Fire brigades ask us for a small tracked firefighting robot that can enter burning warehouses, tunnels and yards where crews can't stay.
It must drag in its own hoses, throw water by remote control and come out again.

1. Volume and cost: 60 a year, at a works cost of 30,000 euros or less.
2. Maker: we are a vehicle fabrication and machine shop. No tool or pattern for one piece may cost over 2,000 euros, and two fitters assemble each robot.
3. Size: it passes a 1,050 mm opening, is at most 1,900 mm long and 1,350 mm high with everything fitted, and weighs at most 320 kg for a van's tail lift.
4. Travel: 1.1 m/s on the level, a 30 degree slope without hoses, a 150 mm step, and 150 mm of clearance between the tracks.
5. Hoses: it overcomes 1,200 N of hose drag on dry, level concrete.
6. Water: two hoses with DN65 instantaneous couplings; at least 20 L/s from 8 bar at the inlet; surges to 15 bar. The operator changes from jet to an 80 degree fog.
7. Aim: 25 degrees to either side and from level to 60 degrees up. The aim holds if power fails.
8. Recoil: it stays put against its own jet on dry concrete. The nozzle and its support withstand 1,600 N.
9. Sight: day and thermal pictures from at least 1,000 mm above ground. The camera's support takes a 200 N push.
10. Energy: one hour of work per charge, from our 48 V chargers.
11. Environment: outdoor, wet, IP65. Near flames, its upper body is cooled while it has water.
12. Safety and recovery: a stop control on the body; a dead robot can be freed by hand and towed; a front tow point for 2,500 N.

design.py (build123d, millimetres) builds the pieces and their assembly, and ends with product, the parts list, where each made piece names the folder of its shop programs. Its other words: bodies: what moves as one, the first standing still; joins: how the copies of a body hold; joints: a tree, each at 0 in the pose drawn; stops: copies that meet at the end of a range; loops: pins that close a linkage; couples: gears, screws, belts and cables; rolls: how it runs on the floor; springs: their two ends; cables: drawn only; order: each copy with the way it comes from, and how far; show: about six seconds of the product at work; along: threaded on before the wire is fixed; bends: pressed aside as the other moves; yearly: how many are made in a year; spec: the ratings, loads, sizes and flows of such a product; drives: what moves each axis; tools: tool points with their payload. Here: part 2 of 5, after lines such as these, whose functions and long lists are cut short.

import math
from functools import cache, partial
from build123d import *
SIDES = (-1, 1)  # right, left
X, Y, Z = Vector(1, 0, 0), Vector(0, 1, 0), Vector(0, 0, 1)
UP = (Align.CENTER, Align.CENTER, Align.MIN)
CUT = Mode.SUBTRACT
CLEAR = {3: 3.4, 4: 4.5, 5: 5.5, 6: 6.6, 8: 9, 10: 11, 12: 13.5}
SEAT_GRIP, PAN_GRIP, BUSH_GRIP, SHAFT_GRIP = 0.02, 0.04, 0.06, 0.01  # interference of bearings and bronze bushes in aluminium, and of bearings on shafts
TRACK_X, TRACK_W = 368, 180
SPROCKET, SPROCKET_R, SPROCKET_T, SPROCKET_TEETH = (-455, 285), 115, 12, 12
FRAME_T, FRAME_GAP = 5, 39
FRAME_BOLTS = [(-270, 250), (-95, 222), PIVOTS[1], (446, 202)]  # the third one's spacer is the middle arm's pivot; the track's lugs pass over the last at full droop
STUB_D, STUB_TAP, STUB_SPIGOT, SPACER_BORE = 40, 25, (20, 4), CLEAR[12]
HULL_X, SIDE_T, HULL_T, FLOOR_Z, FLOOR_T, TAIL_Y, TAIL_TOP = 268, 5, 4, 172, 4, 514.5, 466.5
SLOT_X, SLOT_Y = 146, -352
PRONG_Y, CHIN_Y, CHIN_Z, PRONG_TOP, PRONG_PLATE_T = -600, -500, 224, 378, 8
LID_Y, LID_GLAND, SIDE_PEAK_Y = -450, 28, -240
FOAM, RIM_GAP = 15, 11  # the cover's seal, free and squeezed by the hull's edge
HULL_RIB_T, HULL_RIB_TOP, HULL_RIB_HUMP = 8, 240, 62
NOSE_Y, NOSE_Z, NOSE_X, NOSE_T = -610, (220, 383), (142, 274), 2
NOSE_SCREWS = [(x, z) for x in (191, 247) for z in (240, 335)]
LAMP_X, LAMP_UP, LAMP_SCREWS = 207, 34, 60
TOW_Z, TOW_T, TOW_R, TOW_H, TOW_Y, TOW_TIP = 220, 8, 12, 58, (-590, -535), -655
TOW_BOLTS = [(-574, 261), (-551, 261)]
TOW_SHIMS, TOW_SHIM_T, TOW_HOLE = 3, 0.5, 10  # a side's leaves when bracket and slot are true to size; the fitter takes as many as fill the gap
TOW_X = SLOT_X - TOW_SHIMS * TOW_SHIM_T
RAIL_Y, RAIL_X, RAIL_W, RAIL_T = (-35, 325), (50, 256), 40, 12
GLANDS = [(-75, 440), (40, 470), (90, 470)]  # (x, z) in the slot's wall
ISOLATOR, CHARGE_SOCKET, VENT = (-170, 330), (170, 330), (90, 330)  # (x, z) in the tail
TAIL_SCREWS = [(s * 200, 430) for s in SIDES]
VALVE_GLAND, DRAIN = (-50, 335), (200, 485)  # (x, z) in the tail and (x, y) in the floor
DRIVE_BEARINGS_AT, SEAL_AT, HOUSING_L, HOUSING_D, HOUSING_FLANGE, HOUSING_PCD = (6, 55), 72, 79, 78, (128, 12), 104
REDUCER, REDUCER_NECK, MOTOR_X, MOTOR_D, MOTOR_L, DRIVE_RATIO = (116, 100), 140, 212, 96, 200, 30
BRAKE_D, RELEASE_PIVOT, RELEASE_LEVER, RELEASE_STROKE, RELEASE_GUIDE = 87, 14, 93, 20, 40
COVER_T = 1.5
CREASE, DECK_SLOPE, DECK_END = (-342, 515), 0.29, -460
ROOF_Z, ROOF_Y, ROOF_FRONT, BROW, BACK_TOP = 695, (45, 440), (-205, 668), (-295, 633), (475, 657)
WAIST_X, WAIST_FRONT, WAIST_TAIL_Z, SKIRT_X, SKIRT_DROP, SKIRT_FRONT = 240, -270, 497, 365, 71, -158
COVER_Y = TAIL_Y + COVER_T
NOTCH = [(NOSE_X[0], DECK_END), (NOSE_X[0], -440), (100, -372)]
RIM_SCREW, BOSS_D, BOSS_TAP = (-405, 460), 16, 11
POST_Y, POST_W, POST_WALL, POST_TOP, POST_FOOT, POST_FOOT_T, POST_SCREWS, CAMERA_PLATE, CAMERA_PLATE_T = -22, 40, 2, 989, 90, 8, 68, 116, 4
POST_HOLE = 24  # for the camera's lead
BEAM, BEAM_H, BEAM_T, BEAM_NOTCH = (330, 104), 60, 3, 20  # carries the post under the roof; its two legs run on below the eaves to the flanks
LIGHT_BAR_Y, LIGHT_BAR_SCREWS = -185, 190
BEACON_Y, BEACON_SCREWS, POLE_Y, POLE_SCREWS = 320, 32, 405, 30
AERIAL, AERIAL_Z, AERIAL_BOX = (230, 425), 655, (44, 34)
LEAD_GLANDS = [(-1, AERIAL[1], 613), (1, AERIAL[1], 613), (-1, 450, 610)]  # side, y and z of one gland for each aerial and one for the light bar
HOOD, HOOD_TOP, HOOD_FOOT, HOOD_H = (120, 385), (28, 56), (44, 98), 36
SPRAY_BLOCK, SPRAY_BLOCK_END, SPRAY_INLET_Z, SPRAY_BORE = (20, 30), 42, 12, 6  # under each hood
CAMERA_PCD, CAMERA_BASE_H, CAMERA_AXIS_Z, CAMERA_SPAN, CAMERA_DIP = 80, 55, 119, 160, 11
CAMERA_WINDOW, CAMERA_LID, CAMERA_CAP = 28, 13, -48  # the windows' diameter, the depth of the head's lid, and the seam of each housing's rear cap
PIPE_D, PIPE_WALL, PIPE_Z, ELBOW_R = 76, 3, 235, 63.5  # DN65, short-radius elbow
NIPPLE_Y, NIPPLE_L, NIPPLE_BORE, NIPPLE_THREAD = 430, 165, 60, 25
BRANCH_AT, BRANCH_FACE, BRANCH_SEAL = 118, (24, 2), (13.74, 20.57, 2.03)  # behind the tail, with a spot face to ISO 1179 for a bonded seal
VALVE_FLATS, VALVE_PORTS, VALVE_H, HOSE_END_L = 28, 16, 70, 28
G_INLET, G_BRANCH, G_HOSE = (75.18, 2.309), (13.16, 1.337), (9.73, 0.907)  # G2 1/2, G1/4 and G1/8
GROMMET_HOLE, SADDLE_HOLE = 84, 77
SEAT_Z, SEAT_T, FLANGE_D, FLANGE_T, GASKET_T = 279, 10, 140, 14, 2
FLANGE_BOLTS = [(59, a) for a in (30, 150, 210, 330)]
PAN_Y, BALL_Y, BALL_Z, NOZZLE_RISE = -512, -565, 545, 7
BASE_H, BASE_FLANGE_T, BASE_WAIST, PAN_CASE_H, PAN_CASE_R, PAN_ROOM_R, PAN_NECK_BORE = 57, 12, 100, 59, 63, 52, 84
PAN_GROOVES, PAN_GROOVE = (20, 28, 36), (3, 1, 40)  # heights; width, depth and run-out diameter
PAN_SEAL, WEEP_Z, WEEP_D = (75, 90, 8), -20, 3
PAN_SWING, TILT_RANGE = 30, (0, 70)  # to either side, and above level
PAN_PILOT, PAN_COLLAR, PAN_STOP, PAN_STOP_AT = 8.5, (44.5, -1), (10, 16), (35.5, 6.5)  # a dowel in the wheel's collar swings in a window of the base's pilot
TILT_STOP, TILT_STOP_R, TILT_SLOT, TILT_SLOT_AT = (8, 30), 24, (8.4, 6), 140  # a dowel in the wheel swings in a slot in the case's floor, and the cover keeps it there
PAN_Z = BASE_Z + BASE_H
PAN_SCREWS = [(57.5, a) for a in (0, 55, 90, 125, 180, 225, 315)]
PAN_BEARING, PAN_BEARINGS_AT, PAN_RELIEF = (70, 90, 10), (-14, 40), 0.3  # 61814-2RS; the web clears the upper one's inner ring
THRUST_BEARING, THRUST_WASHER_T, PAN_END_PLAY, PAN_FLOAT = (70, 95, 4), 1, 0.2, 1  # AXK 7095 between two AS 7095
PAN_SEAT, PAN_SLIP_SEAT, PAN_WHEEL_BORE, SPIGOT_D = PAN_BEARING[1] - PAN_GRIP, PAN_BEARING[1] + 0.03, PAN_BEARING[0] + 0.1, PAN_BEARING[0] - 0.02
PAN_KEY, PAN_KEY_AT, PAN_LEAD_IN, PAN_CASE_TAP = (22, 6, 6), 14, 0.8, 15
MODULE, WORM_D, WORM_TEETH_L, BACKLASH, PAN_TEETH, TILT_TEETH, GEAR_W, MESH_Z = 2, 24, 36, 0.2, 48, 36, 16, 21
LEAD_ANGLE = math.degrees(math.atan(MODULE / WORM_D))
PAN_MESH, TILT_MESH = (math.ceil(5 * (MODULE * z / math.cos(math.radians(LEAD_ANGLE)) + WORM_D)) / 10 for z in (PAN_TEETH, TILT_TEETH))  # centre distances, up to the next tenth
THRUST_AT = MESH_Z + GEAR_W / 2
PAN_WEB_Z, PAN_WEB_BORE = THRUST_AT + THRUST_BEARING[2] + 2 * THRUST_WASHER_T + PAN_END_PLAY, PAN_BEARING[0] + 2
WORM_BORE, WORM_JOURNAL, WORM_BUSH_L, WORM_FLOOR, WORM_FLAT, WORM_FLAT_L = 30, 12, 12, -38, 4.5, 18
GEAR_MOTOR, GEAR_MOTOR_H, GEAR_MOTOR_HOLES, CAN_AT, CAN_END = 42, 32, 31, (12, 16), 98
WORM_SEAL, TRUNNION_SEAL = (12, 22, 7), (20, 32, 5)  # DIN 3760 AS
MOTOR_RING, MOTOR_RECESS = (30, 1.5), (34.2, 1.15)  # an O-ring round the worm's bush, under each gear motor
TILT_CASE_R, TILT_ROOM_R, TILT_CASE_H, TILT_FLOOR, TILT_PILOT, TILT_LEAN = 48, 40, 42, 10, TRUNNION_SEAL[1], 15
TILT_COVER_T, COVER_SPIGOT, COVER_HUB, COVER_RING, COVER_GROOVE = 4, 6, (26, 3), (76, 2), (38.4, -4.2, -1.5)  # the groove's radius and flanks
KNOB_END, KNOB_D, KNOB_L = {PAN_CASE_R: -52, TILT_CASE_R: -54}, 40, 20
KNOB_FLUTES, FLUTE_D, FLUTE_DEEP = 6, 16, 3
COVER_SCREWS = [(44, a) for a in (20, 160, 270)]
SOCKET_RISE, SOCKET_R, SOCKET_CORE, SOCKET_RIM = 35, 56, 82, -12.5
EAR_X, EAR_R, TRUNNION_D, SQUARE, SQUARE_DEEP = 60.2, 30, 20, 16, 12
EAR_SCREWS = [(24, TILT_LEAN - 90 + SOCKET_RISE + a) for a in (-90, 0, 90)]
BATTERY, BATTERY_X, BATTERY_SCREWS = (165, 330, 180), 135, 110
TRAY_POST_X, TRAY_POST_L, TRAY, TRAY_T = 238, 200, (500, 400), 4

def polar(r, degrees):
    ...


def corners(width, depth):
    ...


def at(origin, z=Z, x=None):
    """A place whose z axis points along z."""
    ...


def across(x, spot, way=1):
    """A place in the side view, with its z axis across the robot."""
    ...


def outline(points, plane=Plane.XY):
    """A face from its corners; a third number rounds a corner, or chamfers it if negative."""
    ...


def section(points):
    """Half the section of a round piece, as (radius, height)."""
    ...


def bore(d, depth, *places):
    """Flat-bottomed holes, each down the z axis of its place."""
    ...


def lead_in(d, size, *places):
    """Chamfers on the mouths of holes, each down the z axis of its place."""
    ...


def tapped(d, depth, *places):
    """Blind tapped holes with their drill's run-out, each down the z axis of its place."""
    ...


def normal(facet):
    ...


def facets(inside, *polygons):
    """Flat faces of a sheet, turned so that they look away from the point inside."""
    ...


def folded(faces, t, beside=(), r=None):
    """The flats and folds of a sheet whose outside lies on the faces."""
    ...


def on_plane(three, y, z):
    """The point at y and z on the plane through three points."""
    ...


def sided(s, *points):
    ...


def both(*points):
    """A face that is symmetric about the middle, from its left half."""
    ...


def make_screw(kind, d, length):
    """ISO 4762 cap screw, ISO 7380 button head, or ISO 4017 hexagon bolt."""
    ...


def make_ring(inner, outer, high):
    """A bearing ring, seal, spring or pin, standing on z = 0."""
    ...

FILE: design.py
# ======== Hull
def deck_z(y):
    return CREASE[1] + DECK_SLOPE * (y - CREASE[0])


def deck_rim(y):
    """The hull's edge under the deck."""
    return y, deck_z(y) - (COVER_T + RIM_GAP) * math.hypot(1, DECK_SLOPE)


INNER_X, PRONG_X = HULL_X - SIDE_T, SLOT_X + HULL_T
FLOOR = facets((0, 0, 350),
               both((INNER_X, TAIL_Y, FLOOR_Z), (INNER_X, CHIN_Y, FLOOR_Z), (PRONG_X, CHIN_Y, FLOOR_Z), (PRONG_X, SLOT_Y + HULL_T, FLOOR_Z)),
               both((INNER_X, TAIL_Y, FLOOR_Z), (INNER_X, TAIL_Y, TAIL_TOP)),
               *[sided(s, (INNER_X, CHIN_Y, FLOOR_Z), (PRONG_X, CHIN_Y, FLOOR_Z), (PRONG_X, PRONG_Y, CHIN_Z), (INNER_X, PRONG_Y, CHIN_Z)) for s in SIDES])
PRONG_OUTLINE = [(CHIN_Y, FLOOR_Z), (PRONG_Y, CHIN_Z), (PRONG_Y, PRONG_TOP), deck_rim(LID_Y)]
LID_RISE = Vector(0, *PRONG_OUTLINE[3]) - Vector(0, *PRONG_OUTLINE[2])
LIDS = [at((s * (PRONG_X + INNER_X) / 2, PRONG_Y, PRONG_TOP), X.cross(LID_RISE), X) for s in SIDES]


def tail(x, z, y=TAIL_Y):
    return at((x, y, z), Y)


DRAIN_PLACE = at((*DRAIN, FLOOR_Z), -Z)
RELEASES = [at((s * MOTOR_X, TAIL_Y, SPROCKET[1] + RELEASE_LEVER), Y, X) for s in SIDES]
FLOOR_TAPS = [tail(*VENT), tail(*VALVE_GLAND), DRAIN_PLACE]


def make_hull_floor():
    with BuildPart() as floor:
        add(folded(FLOOR, FLOOR_T))
        bore(GROMMET_HOLE, FLOOR_T, tail(0, PIPE_Z))
        bore(22.3, FLOOR_T, tail(*ISOLATOR), tail(*CHARGE_SOCKET), *RELEASES)
        bore(16, FLOOR_T, *FLOOR_TAPS)  # M16 x 1.5
        bore(CLEAR[6], FLOOR_T, *[tail(*p) for p in TAIL_SCREWS])
    return floor.part


def make_hull_side():
    with BuildPart() as side:
        with BuildSketch():
            add(outline([*PRONG_OUTLINE, (SIDE_PEAK_Y, rim_z(HULL_X, SIDE_PEAK_Y)), (TAIL_Y, TAIL_TOP), (TAIL_Y, FLOOR_Z)]))
            with Locations(SPROCKET):
                Circle(HOUSING_D / 2 + 0.15, mode=CUT)
                with PolarLocations(HOUSING_PCD / 2, 4, 45):
                    Circle(CLEAR[10] / 2, mode=CUT)
            with Locations(*FRAME_BOLTS):
                Circle(STUB_SPIGOT[0] / 2 + 0.15, mode=CUT)
        extrude(amount=SIDE_T)
    return side.part


def make_slot_side():
    with BuildPart() as side:
        with BuildSketch():
            add(outline([*PRONG_OUTLINE, deck_rim(SLOT_Y + HULL_T), (SLOT_Y + HULL_T, FLOOR_Z)]))
            with Locations(*TOW_BOLTS):
                Circle(CLEAR[8] / 2, mode=CUT)
        extrude(amount=HULL_T)
    return side.part


def make_slot_wall():
    _, top = deck_rim(SLOT_Y)
    with BuildPart() as wall:
        with BuildSketch():
            add(outline([(-SLOT_X, FLOOR_Z), (SLOT_X, FLOOR_Z), (SLOT_X, top), (-SLOT_X, top)]))
            with Locations((0, PIPE_Z)):
                Circle(GROMMET_HOLE / 2, mode=CUT)
            with Locations(*GLANDS):
                Circle(8, mode=CUT)  # M16 x 1.5
        extrude(amount=HULL_T)
    return wall.part


def make_prong_plate():
    with BuildPart() as plate:
        with BuildSketch():
            add(outline([(SLOT_X, CHIN_Z - 2), (HULL_X, CHIN_Z - 2), (HULL_X, PRONG_TOP), (SLOT_X, PRONG_TOP)]))
            with Locations(*NOSE_SCREWS):
                Circle(4, mode=CUT)
        extrude(amount=PRONG_PLATE_T)
    return plate.part


def make_prong_lid():
    """Closes the hull under the nose cap"""
    with BuildPart() as lid:
        with BuildSketch():
            Rectangle(INNER_X - PRONG_X, LID_RISE.length, align=(Align.CENTER, Align.MIN))
            with Locations((0, LID_GLAND)):
                Circle(8, mode=CUT)  # M16 x 1.5
        extrude(amount=HULL_T)
    return lid.part


def make_hull_rib(hole):
    """Joins the left and right frame stubs across the floor; the rear one also carries the hoses' side pull"""
    half = [(INNER_X, FLOOR_Z + FLOOR_T, -8), (INNER_X, HULL_RIB_TOP), (2 * HULL_RIB_HUMP, HULL_RIB_TOP, 30), (HULL_RIB_HUMP / 2, PIPE_Z + HULL_RIB_HUMP, 30)]
    with BuildPart() as rib:
        with BuildSketch():
            add(outline(half + [(-p[0], *p[1:]) for p in half[::-1]]))
            with Locations((0, PIPE_Z)):
                Circle(hole / 2, mode=CUT)
        extrude(amount=HULL_RIB_T)
    return rib.part


def make_seat():
    """The monitor's seat, about the pan axis; the main's elbow slides into its slot from the front."""
    back, slot = SLOT_Y - PAN_Y, PIPE_D / 2 + 1
    half = [(SLOT_X, back), (SLOT_X, 12), (FLANGE_D / 2, -40, 20), (slot + 16, -52, 6), (slot, -52, 3), (slot, slot + 10, slot - 0.5)]
    with BuildPart() as seat:
        with BuildSketch():
            add(outline(half + [(-p[0], *p[1:]) for p in half[::-1]]))
            with Locations(*[polar(*p) for p in FLANGE_BOLTS]):
                Circle(CLEAR[8] / 2, mode=CUT)
        extrude(amount=SEAT_T)
    return seat.part


STUB_L = TRACK_X - FRAME_GAP / 2 - FRAME_T - HULL_X


def make_frame_stub():
    """Its spigot locates it in the hull's side. It is welded all round, and then a side's four are drilled and tapped through one jig plate"""
    d, length = STUB_SPIGOT
    with BuildPart() as stub:
        revolve(section([(0, -length), (d / 2, -length, -0.5), (d / 2, 0), (STUB_D / 2, 0), (STUB_D / 2, STUB_L), (0, STUB_L)]), Axis.Z)
        tapped(12, STUB_TAP, (0, 0, STUB_L))
    return stub.part


RAIL_TAPS = [BATTERY_X - BATTERY_SCREWS / 2, BATTERY_X + BATTERY_SCREWS / 2, TRAY_POST_X]


def make_floor_rail():
    with BuildPart() as rail:
        with Locations((sum(RAIL_X) / 2, 0)):
            Box(RAIL_X[1] - RAIL_X[0], RAIL_W, RAIL_T, align=UP)
        bore(6, RAIL_T, *[(x, 0, RAIL_T) for x in RAIL_TAPS])
    return rail.part


TOW = facets((0, -560, 300),
             both((TOW_X, TOW_Y[1], TOW_Z), (TOW_X, TOW_Y[0], TOW_Z), (75, TOW_Y[0], TOW_Z), (62, TOW_TIP + 22, TOW_Z), (28, TOW_TIP, TOW_Z)),
             *[sided(s, (TOW_X, TOW_Y[0], TOW_Z), (TOW_X, TOW_Y[1], TOW_Z), (TOW_X, TOW_Y[1], TOW_Z + TOW_H), (TOW_X, TOW_Y[0], TOW_Z + TOW_H)) for s in SIDES])


def make_tow_bracket():
    with BuildPart() as tow:
        add(folded(TOW, TOW_T, r=TOW_R))
        bore(32, TOW_T, (0, TOW_TIP + 36, TOW_Z + TOW_T))
        bore(TOW_HOLE, TOW_T, *[across(s * TOW_X, p, s) for s in SIDES for p in TOW_BOLTS])
    return tow.part


def make_tow_shim():
    """Between the bracket's ear and the slot's side"""
    low, high = TOW_Z + TOW_T + TOW_R, TOW_Z + TOW_H
    with BuildPart() as shim:
        with BuildSketch():
            add(outline([(TOW_Y[0], low, 3), (TOW_Y[1], low, 3), (TOW_Y[1], high, 3), (TOW_Y[0], high, 3)]))
            with Locations(*TOW_BOLTS):
                Circle(CLEAR[8] / 2, mode=CUT)
        extrude(amount=TOW_SHIM_T)
    return shim.part


NOSE_TOP = (DECK_END - 1.5, deck_z(DECK_END) - 0.5)
NOSE_RISE = Vector(0, NOSE_TOP[0] - NOSE_Y, NOSE_TOP[1] - NOSE_Z[1]).normalized()


def nose_faces(s):
    inner, outer = NOSE_X
    return facets((s * LAMP_X, -500, 300),
                  sided(s, *[(x, NOSE_Y, z) for x, z in ((inner, NOSE_Z[0]), (outer, NOSE_Z[0]), (outer, NOSE_Z[1]), (inner, NOSE_Z[1]))]),
                  sided(s, (inner, NOSE_Y, NOSE_Z[1]), (outer, NOSE_Y, NOSE_Z[1]), (outer, *NOSE_TOP), (inner, *NOSE_TOP)),
                  sided(s, *[(outer, *p) for p in ((NOSE_Y, NOSE_Z[0]), (NOSE_Y, NOSE_Z[1]), NOSE_TOP, (NOSE_TOP[0], 362), (-526, 340), (-526, NOSE_Z[0]))]))


def lamp_place(s):
    return at(Vector(s * LAMP_X, NOSE_Y, NOSE_Z[1]) + NOSE_RISE * LAMP_UP, X.cross(NOSE_RISE), X)


def make_nose_cap(s):
    with BuildPart() as cap:
        add(folded(nose_faces(s), NOSE_T))
        bore(CLEAR[8], NOSE_T, *[at((s * x, NOSE_Y, z), -Y) for x, z in NOSE_SCREWS])
        bore(CLEAR[4], NOSE_T, *[lamp_place(s) * Pos(e * LAMP_SCREWS / 2, 0) for e in SIDES])
        bore(10, NOSE_T, lamp_place(s))
    return cap.part


def make_nose_cheek():
    face, rise = NOSE_Y + NOSE_T, NOSE_RISE.Z / NOSE_RISE.Y
    under = NOSE_Z[1] - NOSE_T / NOSE_RISE.Y
    with BuildPart() as cheek:
        extrude(outline([(face, NOSE_Z[0]), (TOW_Y[0] - 4, NOSE_Z[0]), (TOW_Y[0] - 4, TOW_Z + TOW_H + 2, 4), (-505, TOW_Z + TOW_H + 2, 4), (-505, under + rise * (-505 - NOSE_Y)), (face, under + rise * NOSE_T, NOSE_T)]), NOSE_T)
    return cheek.part


# ======== Cover
ROOF_RISE = Vector(0, ROOF_Y[0] - ROOF_FRONT[0], ROOF_Z - ROOF_FRONT[1]).normalized()


def on_roof(y, x=0):
    """A place on the roof's forward slope."""
    return at((x, y, ROOF_Z + (y - ROOF_Y[0]) * ROOF_RISE.Z / ROOF_RISE.Y), X.cross(ROOF_RISE), X)


waist_tail, waist_front = Vector(WAIST_X, COVER_Y, WAIST_TAIL_Z), Vector(WAIST_X, WAIST_FRONT, deck_z(WAIST_FRONT))
eave_front, brow, ridge_front = on_roof(-80, 203).position, Vector(167, *BROW), Vector(172, ROOF_Y[0], ROOF_Z)
flank, cheek = (waist_tail, waist_front, eave_front), (waist_front, eave_front, brow)
eave_tail = on_plane(flank, *BACK_TOP)
ridge_tail = on_plane((eave_front, ridge_front, eave_tail), ROOF_Y[1], ROOF_Z)
temple, jaw = on_plane(cheek, *ROOF_FRONT), on_plane(cheek, *CREASE)
skirt_out = Vector(SKIRT_X - WAIST_X, 0, -SKIRT_DROP)
skirt_tail = waist_tail + skirt_out
skirt_front = waist_tail + (waist_front - waist_tail) * ((COVER_Y - SKIRT_FRONT) / (COVER_Y - WAIST_FRONT)) + skirt_out
deck_tip = Vector(NOSE_X[1], DECK_END, deck_z(DECK_END))
bow = (skirt_front, deck_tip, deck_tip - Z)
rim_front = on_plane(bow, -198, 416)
rim = (skirt_tail, skirt_front, rim_front)
rim_tail = on_plane(rim, COVER_Y, 398)  # the rim passes 5 above the track with the idler at the end of its swing
MIDDLE = (0, 100, 400)
TOP = facets(MIDDLE, both(ridge_front, ridge_tail), both(ridge_front, eave_front, temple), both(temple, brow), both(brow, jaw),
             both(ridge_tail, eave_tail), both(eave_tail, waist_tail), both(waist_tail, skirt_tail, rim_tail))
FLANKS = {s: facets(MIDDLE, sided(s, waist_tail, waist_front, eave_front, eave_tail), sided(s, eave_tail, eave_front, ridge_front, ridge_tail),
                    sided(s, waist_front, jaw, brow, temple, eave_front)) for s in SIDES}
SKIRTS = {s: facets(MIDDLE, sided(s, waist_tail, skirt_tail, skirt_front, waist_front), sided(s, waist_front, skirt_front, deck_tip),
                    sided(s, skirt_tail, rim_tail, rim_front, skirt_front), sided(s, skirt_front, rim_front, deck_tip - Z * 52, deck_tip)) for s in SIDES}
DECK = facets(MIDDLE, both(jaw, waist_front, deck_tip, *[(x, y, deck_z(y)) for x, y in NOTCH]))
SKIN = TOP + DECK + [f for s in SIDES for f in FLANKS[s] + SKIRTS[s]]
RIM_PLACES = {s: at(sided(s, on_plane(bow, *RIM_SCREW))[0], normal(SKIRTS[s][3]), Z) for s in SIDES}
STOP_PLACE = at((0, *tuple((waist_tail + eave_tail) / 2)[1:]), normal(TOP[5]), X)
POST_PLACE, LIGHT_BAR_PLACE, BEACON_PLACE, POLE_PLACE = on_roof(POST_Y), on_roof(LIGHT_BAR_Y), Pos(0, BEACON_Y, ROOF_Z), Pos(0, POLE_Y, ROOF_Z)
POST_SCREW_PLACES = [POST_PLACE * Pos(*p) for p in corners(POST_SCREWS, POST_SCREWS)]
FITTING_SCREW_PLACES = [place * Pos(s * span / 2, 0) for place, span in ((LIGHT_BAR_PLACE, LIGHT_BAR_SCREWS), (BEACON_PLACE, BEACON_SCREWS), (POLE_PLACE, POLE_SCREWS)) for s in SIDES]
LEAD_HOLES = [at(sided(s, on_plane(flank, y, z))[0], normal(FLANKS[s][0]), Y) for s, y, z in LEAD_GLANDS]


def make_cover_top():
    with BuildPart() as top:
        add(folded(TOP, COVER_T, SKIN))
        bore(CLEAR[6], COVER_T, *POST_SCREW_PLACES, *FITTING_SCREW_PLACES, *[tail(*p, COVER_Y) for p in TAIL_SCREWS])
        bore(POST_HOLE + 6, COVER_T, POST_PLACE)
        bore(12, COVER_T, BEACON_PLACE, POLE_PLACE)
        bore(22.3, COVER_T, STOP_PLACE)
    return top.part


def make_cover_flank(s):
    with BuildPart() as side:
        add(folded(FLANKS[s], COVER_T, SKIN))
        bore(12.3, COVER_T, *[hole for hole in LEAD_HOLES if s * hole.position.X > 0])
    return side.part


def make_cover_skirt(s):
    with BuildPart() as skirt:
        add(folded(SKIRTS[s], COVER_T, SKIN))
        bore(CLEAR[6], COVER_T, RIM_PLACES[s])
    return skirt.part


def make_cover_deck():
    with BuildPart() as deck:
        add(folded(DECK, COVER_T, SKIN))
    return deck.part


RIM_FACETS = DECK + [f for s in SIDES for f in SKIRTS[s][:2]]
LEDGE_X, LEDGE_Z = HULL_X + 0.5, TAIL_TOP + RIM_GAP


def rim_z(x, y):
    """The height of the hull's edge, which keeps the seal's gap to the cover."""
    return min(f[0].Z - (COVER_T + RIM_GAP + normal(f).dot(Vector(x, y, f[0].Z) - f[0])) / normal(f).Z for f in RIM_FACETS)


def under_cover(depth):
    room = Solid.make_box(2 * SKIRT_X, -2 * NOSE_Y, ROOF_Z, Plane((-SKIRT_X, NOSE_Y, 0)))
    for f in RIM_FACETS:
        room = room.split(Plane(f[0] - normal(f) * (COVER_T + depth), z_dir=normal(f)), Keep.BOTTOM)
    return room


def make_cover_ledge():
    """Carries the seal across the tail"""
    with BuildPart() as ledge:
        Box(2 * LEDGE_X, FOAM, COVER_T, align=UP)
    return ledge.part


def make_cover_seal():
    """One closed loop of foam strip under the cover, drawn free"""
    side, slot, front, wall = HULL_X + 4, NOSE_X[0] + 0.5, DECK_END + 0.5, SLOT_Y - 6.5
    outer = [(side, TAIL_Y - FOAM), (side, front), (slot, front), (slot, wall)]
    inner = [(side - FOAM, TAIL_Y - FOAM), (side - FOAM, front + FOAM), (slot + FOAM, front + FOAM), (slot + FOAM, wall + FOAM)]
    loop = outer + [(-x, y) for x, y in outer[::-1] + inner] + inner[::-1]
    with BuildPart() as seal:
        extrude(outline(loop), ROOF_Z)
        add(under_cover(0), mode=Mode.INTERSECT)
        add(under_cover(FOAM), mode=CUT)
        with Locations((0, TAIL_Y - FOAM / 2, LEDGE_Z - FOAM)):
            Box(2 * LEDGE_X, FOAM, FOAM, align=UP)
    return seal.part


BOSS_MITRE = normal(SKIRTS[1][3]).get_angle(X)
BOSS_L = (RIM_PLACES[1].position.X - HULL_X) / math.cos(math.radians(BOSS_MITRE)) - COVER_T


def make_cover_boss():
    """Welded to the hull's side, square to the cover's rim"""
    with BuildPart() as boss:
        Cylinder(BOSS_D / 2, 2 * BOSS_L + 10)
        split(bisect_by=Plane.XY, keep=Keep.BOTTOM)
        split(bisect_by=Plane(Pos(0, 0, -BOSS_L) * Rot(BOSS_MITRE, 0, 0)), keep=Keep.TOP)
        tapped(6, BOSS_TAP, (0, 0, 0))
    return boss.part


def box_faces(top, foot, high, walls):
    """A tray, upside down, about the middle of its top; walls counts round from +x."""
    ring = [(1, -1), (1, 1), (-1, 1), (-1, -1)]
    upper, lower = ([(a * w / 2, b * d / 2, z) for a, b in ring] for (w, d), z in ((top, 0), (foot, -high)))
    return facets((0, 0, -high), upper, *[[upper[k], upper[(k + 1) % 4], lower[(k + 1) % 4], lower[k]] for k in walls])


HOOD_FACES = box_faces(HOOD_TOP, HOOD_FOOT, HOOD_H, (0, 2, 3))  # open to the tail for its hose
SPRAY_PLACE = at(sum(HOOD_FACES[3], Vector()) / 4, normal(HOOD_FACES[3]), X)  # looks forward and up, over the roof and the nose
HOOD_RISE = HOOD_H + COVER_T * normal(HOOD_FACES[3]).Z
flank_x = [on_plane(flank, AERIAL[1] + AERIAL_BOX[0] / 2, AERIAL_Z - drop).X - AERIAL[0] for drop in (0, AERIAL_BOX[1])]
flank_x = [max(x, on_plane(flank, AERIAL[1] - AERIAL_BOX[0] / 2, AERIAL_Z - drop).X - AERIAL[0]) + 0.05 for x, drop in zip(flank_x, (0, AERIAL_BOX[1]))]
AERIAL_FACES = box_faces((AERIAL_BOX[0],) * 2, (AERIAL_BOX[0],) * 2, AERIAL_BOX[1], (0, 1, 3))
AERIAL_FACES = [[Vector(flank_x[p.Z < 0] if p.X < 0 else p.X, p.Y, p.Z) for p in face] for face in AERIAL_FACES]


def make_spray_hood():
    with BuildPart() as hood:
        add(folded(HOOD_FACES, COVER_T))
        bore(10.2, COVER_T, SPRAY_PLACE)
    return hood.part


BLOCK_FACE, BLOCK_INLET = SPRAY_PLACE * Pos(0, 0, -COVER_T), at((0, SPRAY_BLOCK_END, SPRAY_INLET_Z - HOOD_RISE), Y)
BLOCK_TAP, BLOCK_DRILL = 10, 15


def make_spray_block():
    """Lies on the roof under the hood, and leads the hose's water to the head, which clamps it to the hood's wall"""
    core = round(G_HOSE[0] - G_HOSE[1], 1)
    with BuildPart() as block:
        with BuildSketch(Plane.XZ.offset(-SPRAY_BLOCK_END)):
            with Locations((0, SPRAY_BLOCK[1] / 2 - HOOD_RISE)):
                Rectangle(*SPRAY_BLOCK)
        extrude(amount=SPRAY_BLOCK_END + HOOD_FOOT[1])
        split(bisect_by=Plane(BLOCK_FACE), keep=Keep.BOTTOM)
        bore(G_HOSE[0], BLOCK_TAP, BLOCK_FACE, BLOCK_INLET)
        for place, d, deep in ((BLOCK_FACE, core, BLOCK_DRILL), (BLOCK_INLET, core, BLOCK_DRILL), (BLOCK_INLET, SPRAY_BORE, BLOCK_REACH)):
            add(place * Solid.revolve(section([(0, 0), (d / 2, 0), (d / 2, -deep), (0, -deep - 0.3 * d)]), 360, Axis.Z), mode=CUT)
    return block.part


BLOCK_REACH = round(SPRAY_BLOCK_END - (BLOCK_FACE * Pos(0, 0, -BLOCK_TAP)).position.Y - 2)


def make_aerial_bracket():
    with BuildPart() as bracket:
        add(folded(AERIAL_FACES, COVER_T))
        bore(12.5, COVER_T, (0, 0, 0))
    return bracket.part


BEAM_PLACE = POST_PLACE * Pos(0, 0, -COVER_T)


def beam_leg(e):
    """The front or rear leg, which reaches from flank to flank."""
    x, y, inside = BEAM[0] / 2, e * BEAM[1] / 2, [p - normal(FLANKS[1][0]) * (COVER_T + 0.05) for p in flank]
    reach = lambda z: min(on_plane(inside, *tuple((BEAM_PLACE * Pos(0, face, z)).position)[1:]).X for face in (y, y - e * BEAM_T))
    return both((x, y, 0), (x, y, -BEAM_NOTCH), *[(reach(z), y, z) for z in (-BEAM_NOTCH, -BEAM_H)])


BEAM_FACES = facets((0, 0, -BEAM_H), both(*[(BEAM[0] / 2, e * BEAM[1] / 2, 0) for e in SIDES]), *map(beam_leg, SIDES))


def make_roof_beam():
    with BuildPart() as beam:
        add(folded(BEAM_FACES, BEAM_T))
        bore(CLEAR[6], BEAM_T, *corners(POST_SCREWS, POST_SCREWS))
        bore(POST_HOLE + 6, BEAM_T, (0, 0, 0))
    return beam.part


def make_post_foot():
    with BuildPart() as foot:
        with BuildSketch():
            RectangleRounded(POST_FOOT, POST_FOOT, 8)
            Circle(POST_HOLE / 2, mode=CUT)
            with Locations(*corners(POST_SCREWS, POST_SCREWS)):
                Circle(3, mode=CUT)
        extrude(amount=POST_FOOT_T)
    return foot.part


POST_MITRE = ROOF_RISE.get_angle(Y)
POST_L = POST_TOP - POST_PLACE.position.Z - POST_FOOT_T / ROOF_RISE.Y


def make_post():
    """Square tube; z = 0 is its top."""
    with BuildPart() as post:
        with BuildSketch():
            RectangleRounded(POST_W, POST_W, 2 * POST_WALL)
            RectangleRounded(POST_W - 2 * POST_WALL, POST_W - 2 * POST_WALL, POST_WALL, mode=CUT)
        extrude(amount=-POST_L - 10)
        split(bisect_by=Plane(Pos(0, 0, -POST_L) * Rot(POST_MITRE, 0, 0)), keep=Keep.TOP)
    return post.part


CAMERA_SCREWS = [polar(CAMERA_PCD / 2, a) for a in range(45, 360, 90)]


def make_camera_plate():
    with BuildPart() as plate:
        with BuildSketch():
            RectangleRounded(CAMERA_PLATE, CAMERA_PLATE, 6)
            Circle(12, mode=CUT)
            with Locations(*CAMERA_SCREWS):
                Circle(CLEAR[6] / 2, mode=CUT)
        extrude(amount=CAMERA_PLATE_T)
    return plate.part


# ======== Bought fittings on the cover and the nose
def make_camera_base():
    with BuildPart() as base:
        revolve(section([(0, 0), (52.5, 0), (52.5, CAMERA_BASE_H, 7), (20.1, CAMERA_BASE_H), (20.1, 38), (24, 38), (24, 30), (0, 30)]), Axis.Z)
        bore(6, 12, *[at(p, -Z) for p in CAMERA_SCREWS])
    return base.part


def make_camera_head():
    low, top = CAMERA_BASE_H + 15, CAMERA_AXIS_Z + 51
    with BuildPart() as head:
        extrude(outline([(-52, low, -14), (52, low, -14), (52, top, -20), (-52, top, -20)], Plane.YZ), 47, both=True)
        fillet(head.edges(), 7)
        with BuildSketch(Plane.XY.offset(top - CAMERA_LID)):  # seam round the lid
            Rectangle(200, 200)
            RectangleRounded(92, 86, 8, mode=CUT)
        extrude(amount=1.2, mode=CUT)
        with BuildSketch(Plane.YZ):  # seam between the two shells
            add(outline([(-60, low), (60, low), (60, top + 5), (-60, top + 5)]))
            add(outline([(-51, low - 1), (51, low - 1), (51, top - 1, -20), (-51, top - 1, -20)]), mode=CUT)
        extrude(amount=0.6, both=True, mode=CUT)
        revolve(section([(0, 30.2), (23.8, 30.2), (23.8, 37.8), (20, 37.8), (20, CAMERA_BASE_H + 0.3), (44, CAMERA_BASE_H + 0.3), (36, low + 4), (0, low + 4)]), Axis.Z)
        bore(24.1, 100, at((50, 0, CAMERA_AXIS_Z), X))
    return head.part


def make_camera_pair():
    """Both housings on their tilt axle, which is the x axis; they look along z."""
    barrel = Solid.revolve(section([(0, -72), (28, -72, 8), (28, CAMERA_CAP), (27, CAMERA_CAP), (27, CAMERA_CAP + 1.5), (28, CAMERA_CAP + 1.5), (27, 54), (26, 54), (26, 56), (27, 56),
                                    (27, 72, -3), (CAMERA_WINDOW / 2 + 4, 72), (CAMERA_WINDOW / 2, 66), (0, 66)]), 360, Axis.Z)
    with BuildPart() as pair:
        Cylinder(12, CAMERA_SPAN, rotation=(0, 90, 0))
        for s in SIDES:
            with Locations(at((s * 47.2, 0, 0), X * s)):
                Cylinder(24, 20, align=UP)
            with Locations((s * CAMERA_SPAN / 2, 0, 0)):
                add(barrel)
    return pair.part


def make_light_bar():
    with BuildPart() as bar:
        extrude(outline([(-22, 28, 4), (12, 28, 8), (28, 48, 8), (12, 70, 8), (-22, 70, 4)], Plane.YZ), 103, both=True)
        for s in SIDES:
            extrude(outline([(-20, 0), (20, 0), (12, 66, 10), (-14, 66, 10)], Plane.YZ.offset(s * 106)), 3, both=True)
            with Locations((s * LIGHT_BAR_SCREWS / 2, 0)):
                Box(20, 34, 14, align=UP)
        with Locations((0, -18, 49)):
            Box(182, 4, 23, align=(Align.CENTER, Align.MAX, Align.CENTER), mode=CUT)
            Box(186, 3.1, 26, align=(Align.CENTER, Align.MAX, Align.CENTER), mode=CUT)  # the lens lies in a groove, between the end caps
        with Locations((0, 28, 48)), GridLocations(8, 1, 25, 1):
            Box(4, 20, 60, mode=CUT)  # cooling fins
        for s in SIDES:
            with Locations(at((s * 109, -1, 48), X * s)):
                add(make_screw("ISO4762", 6, 3))  # the bar tilts on these
        bore(6, 12, *[at((s * LIGHT_BAR_SCREWS / 2, 0, 0), -Z) for s in SIDES])
    return bar.part


def make_lens(length, high, lamps):
    """A row of reflector cups in the face of one pane, which looks along z."""
    with BuildPart() as lens:
        Box(length, high, 3, align=UP)
        with Locations((0, 0, 3)), GridLocations(length / lamps, 1, lamps, 1):
            Cone(1.5, min(length / lamps, high) / 2 - 0.8, 2, align=(Align.CENTER, Align.CENTER, Align.MAX), mode=CUT)
    return lens.part


def make_nose_lamp():
    with BuildPart() as lamp:
        with BuildSketch():
            SlotOverall(112, 40)
        extrude(amount=14)
        fillet(lamp.edges().group_by(Axis.Z)[-1], 4)
        with Locations((0, 0, 14)):
            Box(84, 22, 6, mode=CUT)
        bore(4, 8, *[at((s * LAMP_SCREWS / 2, 0, 0), -Z) for s in SIDES])
    return lamp.part


def make_beacon_base():
    with BuildPart() as base:
        revolve(section([(0, 0), (28, 0), (28, 28, -2), (0, 28)]), Axis.Z)
        bore(6, 12, *[at((s * BEACON_SCREWS / 2, 0, 0), -Z) for s in SIDES])
    return base.part


def make_beacon_dome():
    with BuildPart() as dome:
        revolve(section([(23, 28), (26, 28), (26, 106, 25), (0, 106), (0, 103), (23, 103, 22)]), Axis.Z)
    return dome.part


def make_pole_aerial():
    with BuildPart() as pole:
        revolve(section([(0, 0), (23, 0), (23, 40), (22, 41), (22, 318), (23, 319), (23, 335, 4), (0, 335)]), Axis.Z)
        bore(6, 12, *[at((s * POLE_SCREWS / 2, 0, 0), -Z) for s in SIDES])
    return pole.part


def make_whip_aerial():
    with BuildPart() as whip:
        revolve(section([(0, -12), (6, -12), (6, 0), (10, 0), (10, 10, -2), (5, 14), (5, 50), (6.5, 52), (6.5, 70), (5, 72), (5, 84), (6.5, 86), (6.5, 407, 4), (0, 407)]), Axis.Z)
    return whip.part


def make_spray_head():
    """Full-cone nozzle with a G1/8 stud"""
    with BuildPart() as head:
        with BuildSketch():
            RegularPolygon(7, 6, major_radius=False)
        extrude(amount=4)
        revolve(section([(0, -9), (G_HOSE[0] / 2, -9), (G_HOSE[0] / 2, 0), (6, 0), (6, 5, -0.8), (0, 5)]), Axis.Z)
        revolve(section([(0, -9), (3, -9), (3, 0), (1, 2), (1, 3.5), (3.5, 5), (0, 5)]), Axis.Z, mode=CUT)
    return head.part


def make_hose_end():
    """Crimped on the braided hose; its G1/8 stud swivels, and has a seal ring under its hexagon"""
    with BuildPart() as end:
        with BuildSketch():
            RegularPolygon(7, 6, major_radius=False)
        extrude(amount=8)
        revolve(section([(0, -8), (G_HOSE[0] / 2, -8), (G_HOSE[0] / 2, 0), (5.5, 0), (5.5, HOSE_END_L, -0.5), (0, HOSE_END_L)]), Axis.Z)
        bore(5, HOSE_END_L + 8, (0, 0, HOSE_END_L))
    return end.part


def make_panel_unit(head, rise, body, deep):
    """A switch or socket in a 22 mm hole; the panel's face is z = 0"""
    with BuildPart() as unit:
        revolve(section([(0, -deep), (body / 2, -deep), (body / 2, -14), (11, -14), (11, 0), (15, 0), (15, 11), (10, 11), (10, 16), (head / 2, 16), (head / 2, rise, 5), (0, rise)]), Axis.Z)
    return unit.part


# ======== Water main
PIPE_L = NIPPLE_Y - PAN_Y - ELBOW_R
ELBOW_SINK = PIPE_Z + ELBOW_R - SEAT_Z - SEAT_T


def make_main_pipe():
    return make_ring(PIPE_D - 2 * PIPE_WALL, PIPE_D, PIPE_L)


def make_pipe_elbow():
    """From +y round to +z, about the point where the two axes cross."""
    with BuildPart() as elbow:
        with BuildSketch(Plane.XY.offset(ELBOW_R)):
            Circle(PIPE_D / 2)
            Circle(PIPE_D / 2 - PIPE_WALL, mode=CUT)
        revolve(axis=Axis((0, ELBOW_R, ELBOW_R), X), revolution_arc=90)
    return elbow.part


def make_pipe_flange():
    with BuildPart() as flange:
        revolve(section([(PIPE_D / 2 + 3, 0), (FLANGE_D / 2, 0, -1), (FLANGE_D / 2, FLANGE_T, -1), (PIPE_D / 2 - PIPE_WALL, FLANGE_T), (PIPE_D / 2 - PIPE_WALL, ELBOW_SINK), (PIPE_D / 2 + 0.3, ELBOW_SINK)]), Axis.Z)
        bore(CLEAR[8], FLANGE_T, *[polar(*p) + Z * FLANGE_T for p in FLANGE_BOLTS])
    return flange.part


def make_gasket():
    with BuildPart() as gasket:
        with BuildSketch():
            Circle(FLANGE_D / 2)
            Circle(PIPE_D / 2 - PIPE_WALL, mode=CUT)
            with Locations(*[polar(*p) for p in FLANGE_BOLTS]):
                Circle(CLEAR[8] / 2, mode=CUT)
        extrude(amount=GASKET_T)
    return gasket.part


def make_inlet_nipple():
    """G2 1/2 for the breeching, and a G1/4 branch for the cooling spray."""
    r, relief = G_INLET[0] / 2, NIPPLE_L - NIPPLE_THREAD
    with BuildPart() as nipple:
        revolve(section([(NIPPLE_BORE / 2, 0), (PIPE_D / 2, 0, -1), (PIPE_D / 2, relief - 5), (r - 2, relief - 5), (r - 2, relief), (r, relief), (r, NIPPLE_L, -1.8), (NIPPLE_BORE / 2, NIPPLE_L)]), Axis.Z)
        bore(*BRANCH_FACE, at((PIPE_D / 2, 0, BRANCH_AT), X))
        bore(G_BRANCH[0], 12, at((PIPE_D / 2, 0, BRANCH_AT), X))
    return nipple.part


def make_breeching():
    """Two-way collecting head with DN65 instantaneous couplings; z = 0 is the nipple's end."""
    legs = [at((0, 0, 35), (s * 0.6, 0, 0.8)) for s in SIDES]
    leg = Solid.revolve(section([(0, 0), (37, 0), (37, 105), (46, 108), (46, 128, -2), (38, 128), (38, 150), (41, 152), (41, 160, -2), (0, 160)]), 360, Axis.Z)
    with BuildPart() as head:
        revolve(section([(0, -22), (47, -22, -2), (47, 8), (43, 12), (43, 60, 25), (0, 60)]), Axis.Z)
        with Locations(*legs):
            add(leg)
        bore(60, 160, *[place * Pos(0, 0, 160) for place in legs])
        revolve(section([(0, -22), (G_INLET[0] / 2, -22), (G_INLET[0] / 2, 0), (32, 0), (32, 52, 18), (0, 52)]), Axis.Z, mode=CUT)
    return head.part


def make_grommet(inner, hole, wall, lip):
    r = hole / 2
    with BuildPart() as grommet:
        revolve(section([(inner / 2, -lip), (r + lip, -lip, lip / 3), (r + lip, 0), (r, 0), (r, wall), (r + lip, wall), (r + lip, wall + lip, lip / 3), (inner / 2, wall + lip)]), Axis.Z)
    return grommet.part


VALVE_OUTLETS = [at((s * VALVE_FLATS / 2, 0, VALVE_PORTS), X * s) for s in SIDES]


def make_spray_valve():
    with BuildPart() as valve:
        revolve(section([(0, -8), (G_BRANCH[0] / 2, -8), (G_BRANCH[0] / 2, 0), (11, 0), (11, 30), (16, 30), (16, VALVE_H, -2), (0, VALVE_H)]), Axis.Z)
        with BuildSketch(Plane.XY.offset(4)):
            RectangleRounded(VALVE_FLATS, VALVE_FLATS, 3)
        extrude(amount=25)
        bore(G_HOSE[0], 9, *VALVE_OUTLETS)
        bore(5, VALVE_FLATS, VALVE_OUTLETS[0])
        bore(6, VALVE_PORTS + 8, (0, 0, VALVE_PORTS))
    return valve.part

def make_drain_plug():
    """DIN 908 M16 x 1.5."""
    with BuildPart() as plug:
        revolve(section([(0, -12), (8, -12, -1), (8, 0), (10.5, 0), (10.5, 3, -0.5), (0, 3)]), Axis.Z)
        with BuildSketch(Plane.XY.offset(3)):
            RegularPolygon(4, 6, major_radius=False)
        extrude(amount=-7.5, mode=CUT)
    return plug.part


def make_vent():
    with BuildPart() as vent:
        with BuildSketch():
            RegularPolygon(10, 6, major_radius=False)
        extrude(amount=4)
        revolve(section([(0, -6), (8, -6), (8, 0), (9, 0), (9, 9, 2), (0, 9)]), Axis.Z)
    return vent.part


def make_gland(d, flats, lead):
    with BuildPart() as gland:
        with BuildSketch():
            RegularPolygon(flats / 2, 6, major_radius=False)
        extrude(amount=14)
        revolve(section([(0, -6), (d / 2, -6), (d / 2, 0), (flats / 2 - 1, 0), (flats / 2 - 1, 22, 3), (0, 22)]), Axis.Z)
        bore(lead + 0.2, 28, (0, 0, 22))
    return gland.part


# ======== Monitor
PAN_PLACE = at((0, PAN_Y, PAN_Z), Z, -X)
BALL = Vector(0, BALL_Y, BALL_Z)
TILT_WORM_WAY = Vector(0, -math.sin(math.radians(TILT_LEAN)), math.cos(math.radians(TILT_LEAN)))
TILT_PLACE = at(BALL - X * EAR_X, -X, TILT_WORM_WAY)
JET = Vector(0, -math.cos(math.radians(NOZZLE_RISE)), math.sin(math.radians(NOZZLE_RISE)))
NOZZLE_PLACE = at(BALL, JET, X)
SOCKET_PLACE = Rot(90 - SOCKET_RISE, 0, 0)
PAN_WORM, TILT_WORM = at((0, -PAN_MESH, MESH_Z), X, Y), at((0, TILT_MESH, MESH_Z), X, Y)
GEAR_MOTOR_SCREWS = corners(GEAR_MOTOR_HOLES, GEAR_MOTOR_HOLES)


def pan_window():
    """What the stop dowel sweeps, about +y."""
    half, end = PAN_STOP[0] / 2, PAN_CASE_R + 10
    side = [Vector(half, y).rotate(Axis.Z, -PAN_SWING) for y in (PAN_STOP_AT[0] - 10, end)]
    return outline([(p.X, p.Y) for p in side] + [(-p.X, p.Y) for p in side[::-1]])


PAN_WINDOW_Z = PAN_STOP_AT[1] - PAN_STOP[0] / 2 - 1


def make_pan_base():
    """z = 0 is its top, on which the gear case stands."""
    d, seat, low = PAN_BEARING[0], PAN_SLIP_SEAT, PAN_BEARINGS_AT[0] - PAN_FLOAT
    foot, waist = BASE_FLANGE_T - BASE_H, BASE_WAIST / 2
    with BuildPart() as base:
        revolve(section([(d / 2 + 0.1, -BASE_H, -0.5), (FLANGE_D / 2, -BASE_H, -1), (FLANGE_D / 2, foot), (waist, foot), (waist, -BASE_FLANGE_T), (PAN_CASE_R, -BASE_FLANGE_T),
                         (PAN_CASE_R, 0, -1), (PAN_ROOM_R - 0.03, 0), (PAN_ROOM_R - 0.03, PAN_PILOT, -0.5), (seat / 2, PAN_PILOT, -0.8), (seat / 2, low), (seat / 2 - 2.5, low), (seat / 2 - 2.5, WEEP_Z - 2),
                         (d / 2 + 0.1, WEEP_Z - 2, -1.5)]), Axis.Z)
        extrude(Pos(0, 0, PAN_WINDOW_Z) * pan_window(), PAN_PILOT, mode=CUT)
        bore(WEEP_D, 9, at((0, -waist, WEEP_Z), -Y))  # what passes the O-ring leaves here, below the bearings
        bore(CLEAR[8], BASE_FLANGE_T, *[polar(*p) + Z * foot for p in FLANGE_BOLTS])
        bore(CLEAR[6], BASE_FLANGE_T, *[polar(*p) for p in PAN_SCREWS])
        bore(11, BASE_FLANGE_T, *[polar(*p) + Z * foot for p in PAN_SCREWS])  # the screws and their key pass here
    return base.part


def case_outline(r, mesh):
    """A gear case's round wall, run out to the block that holds the worm."""
    s, top, end, knee = math.copysign(1, mesh), abs(mesh) + GEAR_MOTOR / 2, KNOB_END[r], abs(mesh) - WORM_BORE / 2 - 4
    turn = math.degrees(math.atan2(knee, end) + math.acos(r / math.hypot(knee, end)))
    start, crown, *line = [Vector(p.X, s * p.Y) for p in (polar(r, turn), polar(r, 270), Vector(r, 0), Vector(r, top), Vector(end, top), Vector(end, knee))]
    face = Face(Wire([Edge.make_three_point_arc(start, crown, line[0]), *[Edge.make_line(a, b) for a, b in zip(line, line[1:] + [start])]]))
    return face if face.normal_at().Z > 0 else -face


def worm_bores(worm, face):
    bore(WORM_BORE, face - WORM_FLOOR, worm * Pos(0, 0, face))
    bore(WORM_JOURNAL + 1, 20, worm * Pos(0, 0, WORM_FLOOR))
    mouth = worm * at((0, 0, KNOB_END[face]), -Z)
    bore(*WORM_SEAL[1:], mouth)
    lead_in(WORM_SEAL[1], 0.5, mouth)
    bore(*MOTOR_RECESS, worm * Pos(0, 0, face))
    tapped(4, 9, *[worm * Pos(*p, face) for p in GEAR_MOTOR_SCREWS])


PAN_GROOVE_ARC = (0, 200)


def make_pan_case():
    seat, low = PAN_SEAT / 2, PAN_BEARINGS_AT[1]
    high, deep, run_out = PAN_GROOVE
    with BuildPart() as case:
        extrude(case_outline(PAN_CASE_R, -PAN_MESH), MESH_Z * 2)
        revolve(section([(0, 0), (PAN_CASE_R - 5, 0), (PAN_CASE_R - 5, PAN_CASE_H, -2), (0, PAN_CASE_H)]), Axis.Z)
        revolve(section([(0, 0), (PAN_ROOM_R, 0), (PAN_ROOM_R, PAN_WEB_Z), (PAN_WEB_BORE / 2, PAN_WEB_Z), (PAN_WEB_BORE / 2, low - PAN_RELIEF), (PAN_NECK_BORE / 2, low - PAN_RELIEF), (PAN_NECK_BORE / 2, low),
                         (seat, low), (seat, PAN_CASE_H - PAN_LEAD_IN), (seat + PAN_LEAD_IN, PAN_CASE_H), (0, PAN_CASE_H)]), Axis.Z, mode=CUT)
        with BuildSketch(*[Plane.XY.offset(z) for z in PAN_GROOVES]):
            SlotArc(Edge.make_circle(PAN_CASE_R - deep + run_out / 2, Plane.XY, *PAN_GROOVE_ARC), run_out)
        extrude(amount=high, mode=CUT)
        tapped(6, PAN_CASE_TAP, *[at(polar(*p), -Z) for p in PAN_SCREWS])
        worm_bores(PAN_WORM, PAN_CASE_R)
    return case.part


TILT_TURN = NOZZLE_RISE + TILT_LEAN - 90
TILT_STOP_TURN = TILT_SLOT_AT - sum(TILT_RANGE) / 2 + NOZZLE_RISE - TILT_TURN  # where the dowel stands in the wheel


def tilt_slot():
    """The dowel meets its round ends at both ends of the tilt."""
    half = (TILT_RANGE[1] - TILT_RANGE[0]) / 2 - math.degrees((TILT_SLOT[0] - TILT_STOP[0]) / 2 / TILT_STOP_R)
    return Edge.make_circle(TILT_STOP_R, Plane.XY, TILT_SLOT_AT - half, TILT_SLOT_AT + half)


def make_tilt_case():
    with BuildPart() as case:
        extrude(case_outline(TILT_CASE_R, TILT_MESH), TILT_CASE_H)
        bore(2 * TILT_ROOM_R, TILT_CASE_H - TILT_FLOOR, (0, 0, TILT_CASE_H))
        bore(TILT_PILOT, TILT_FLOOR, (0, 0, TILT_FLOOR))  # one bore takes the ear's spigot and the trunnion's seal
        lead_in(TILT_PILOT, 0.5, at((0, 0, 0), -Z))
        lead_in(2 * TILT_ROOM_R, 0.8, (0, 0, TILT_CASE_H))
        with BuildSketch(Plane.XY.offset(TILT_FLOOR)):
            SlotArc(tilt_slot(), TILT_SLOT[0])
        extrude(amount=-TILT_SLOT[1], mode=CUT)
        bore(CLEAR[6], TILT_FLOOR, *[polar(*p) + Z * TILT_FLOOR for p in EAR_SCREWS])
        bore(11, 6, *[polar(*p) + Z * TILT_FLOOR for p in EAR_SCREWS])
        tapped(4, 9, *[polar(*p) + Z * TILT_CASE_H for p in COVER_SCREWS])
        worm_bores(TILT_WORM, TILT_CASE_R)
    return case.part


def make_tilt_cover():
    """Closed over the trunnion's end, with an O-ring on its spigot."""
    spigot, (groove, low, high), hub, top = TILT_ROOM_R - 0.03, COVER_GROOVE, COVER_HUB[0] / 2, TILT_COVER_T + COVER_HUB[1]
    with BuildPart() as cover:
        revolve(section([(0, 5.1), (6, 1.5), (6, 1), (7, 1), (7, -COVER_SPIGOT, -0.5), (spigot, -COVER_SPIGOT, -0.5), (spigot, low), (groove, low), (groove, high), (spigot, high), (spigot, 0),
                         (TILT_CASE_R, 0), (TILT_CASE_R, TILT_COVER_T, -0.5), (hub, TILT_COVER_T), (hub, top, -1), (0, top)]), Axis.Z)
        bore(CLEAR[4], TILT_COVER_T, *[polar(*p) + Z * TILT_COVER_T for p in COVER_SCREWS])
    return cover.part


def gear_teeth(teeth):
    """Involute teeth that lean by the worm's lead angle, from z = 0 up; a tooth stands on +x at the middle of the face.
    They are hobbed without a throat, and the hardened worm is run in with them under load"""
    lean = math.radians(LEAD_ANGLE)
    r, pressure = MODULE * teeth / 2 / math.cos(lean), math.atan(math.tan(math.radians(20)) / math.cos(lean))
    base, root, tip, twist = r * math.cos(pressure), r - 1.25 * MODULE, r + MODULE, math.degrees(GEAR_W * math.tan(lean) / r)
    involute = lambda a: math.tan(a) - a
    half = lambda q: math.degrees(math.pi / 2 / teeth - BACKLASH / 2 / r + involute(pressure) - involute(math.acos(min(base / q, 1))))
    edges = []
    for k in range(teeth):
        a, radii = 360 * k / teeth - twist / 2, (root, r, tip)
        rise, fall = [polar(q, a - half(q)) for q in radii], [polar(q, a + half(q)) for q in radii[::-1]]
        edges += [Edge.make_three_point_arc(*rise), Edge.make_line(rise[-1], fall[0]), Edge.make_three_point_arc(*fall), Edge.make_line(fall[-1], polar(root, a + 360 / teeth - half(root)))]
    return Solid.extrude_linear_with_rotation(Face(Wire(edges)), (0, 0, 0), (0, 0, GEAR_W), twist)


PAN_HUB = (PAN_BEARINGS_AT[0] + PAN_BEARING[2], THRUST_AT)
TILT_HUB = (TILT_FLOOR + 0.5, TILT_CASE_H - COVER_SPIGOT - 1.2)


def make_pan_wheel():
    r = PAN_BEARING[0] / 2
    with BuildPart() as wheel:
        with Locations((0, 0, MESH_Z - GEAR_W / 2)):
            add(gear_teeth(PAN_TEETH))
        with Locations((0, 0, PAN_HUB[0])):
            Cylinder(r + 5, PAN_HUB[1] - PAN_HUB[0], align=UP)
        with Locations((0, 0, PAN_COLLAR[1])):
            Cylinder(PAN_COLLAR[0], MESH_Z - GEAR_W / 2 - PAN_COLLAR[1], align=UP)
        bore(PAN_WHEEL_BORE, PAN_HUB[1] - PAN_HUB[0], (0, 0, PAN_HUB[1]))
        chamfer([e for e in wheel.edges().filter_by(GeomType.CIRCLE) if e.is_closed and e.radius < r + 1], PAN_LEAD_IN)
        with Locations((r, 0, MESH_Z)):
            Box(5.6, PAN_KEY[1], 60, mode=CUT)
        bore(PAN_STOP[0], 12, at((0, PAN_COLLAR[0], PAN_STOP_AT[1]), Y))
    return wheel.part


def make_tilt_wheel():
    with BuildPart() as wheel:
        with Locations((0, 0, MESH_Z - GEAR_W / 2)):
            add(gear_teeth(TILT_TEETH))
        with Locations((0, 0, TILT_HUB[0])):
            Cylinder(14, TILT_HUB[1] - TILT_HUB[0], align=UP)
        Box(SQUARE + 0.05, SQUARE + 0.05, TILT_CASE_H, align=UP, mode=CUT)
        bore(TILT_STOP[0], GEAR_W, polar(TILT_STOP_R, TILT_STOP_TURN) + Z * (MESH_Z + GEAR_W / 2))
    return wheel.part


WORM_LEAD, WORM_ROOT, WORM_TIP = math.pi * MODULE, WORM_D / 2 - 1.25 * MODULE, WORM_D / 2 + MODULE


def worm_journals(face):
    """The radius of the ground journals, and each one's end and shoulder."""
    return WORM_JOURNAL / 2 - 0.02, (KNOB_END[face] - KNOB_L - 2, WORM_FLOOR + WORM_BUSH_L + 0.1), (face + WORM_FLAT_L + 2, face - WORM_BUSH_L - 0.1)


def worm_outline(face, stock=0):
    """face is where the worm's gear motor sits; stock is left on the journals for grinding."""
    radius, (start, low), (end, high) = worm_journals(face)
    half, journal, neck = WORM_TEETH_L / 2, radius + stock, WORM_ROOT - 0.5
    return section([(0, start), (journal, start, -0.5 - stock), (journal, low), (neck, low), (neck, -half - 2), (WORM_TIP, -half), (WORM_TIP, half), (neck, half + 2), (neck, high),
                    (journal, high), (journal, end, -0.5 - stock), (0, end)])


def make_worm(face):
    """One start, right hand."""
    r, slope, blank = WORM_D / 2, math.tan(math.radians(20)), worm_outline(face).bounding_box()
    flank = [(q, s * (WORM_LEAD / 4 + (q - r) * slope)) for q, s in ((WORM_ROOT, -1), (WORM_TIP + 0.3, -1), (WORM_TIP + 0.3, 1), (WORM_ROOT, 1))]
    turn = Solid.sweep(section(flank), Wire([Edge.make_helix(WORM_LEAD, WORM_LEAD, r)]), is_frenet=True)
    with BuildPart() as worm:
        revolve(worm_outline(face), Axis.Z)
        for k in range(-4, 4):
            with Locations((0, 0, k * WORM_LEAD)):
                add(turn, mode=CUT)
        with Locations(*[(WORM_FLAT + 5, 0, z) for z in (blank.min.Z, blank.max.Z)]):
            Box(10, 20, 2 * WORM_FLAT_L, mode=CUT)  # flats for the motor and the knob
    return worm.part


def make_worm_bush():
    r = (WORM_BORE + BUSH_GRIP) / 2
    with BuildPart() as bush:
        revolve(section([(WORM_JOURNAL / 2, 0, -0.4), (r, 0, -0.6), (r, WORM_BUSH_L, -0.6), (WORM_JOURNAL / 2, WORM_BUSH_L, -0.4)]), Axis.Z)
    return bush.part


def make_knob():
    with BuildPart() as knob:
        revolve(section([(WORM_JOURNAL / 2, 0, -0.4), (KNOB_D / 2, 0, 3), (KNOB_D / 2, KNOB_L, 3), (WORM_JOURNAL / 2, KNOB_L, -0.4)]), Axis.Z)
        with PolarLocations((KNOB_D + FLUTE_D) / 2 - FLUTE_DEEP, KNOB_FLUTES, 180 / KNOB_FLUTES):
            Cylinder(FLUTE_D / 2, KNOB_L, align=UP, mode=CUT)
        bore(5, KNOB_D / 2, at((KNOB_D / 2, 0, KNOB_L / 2), X))
    return knob.part
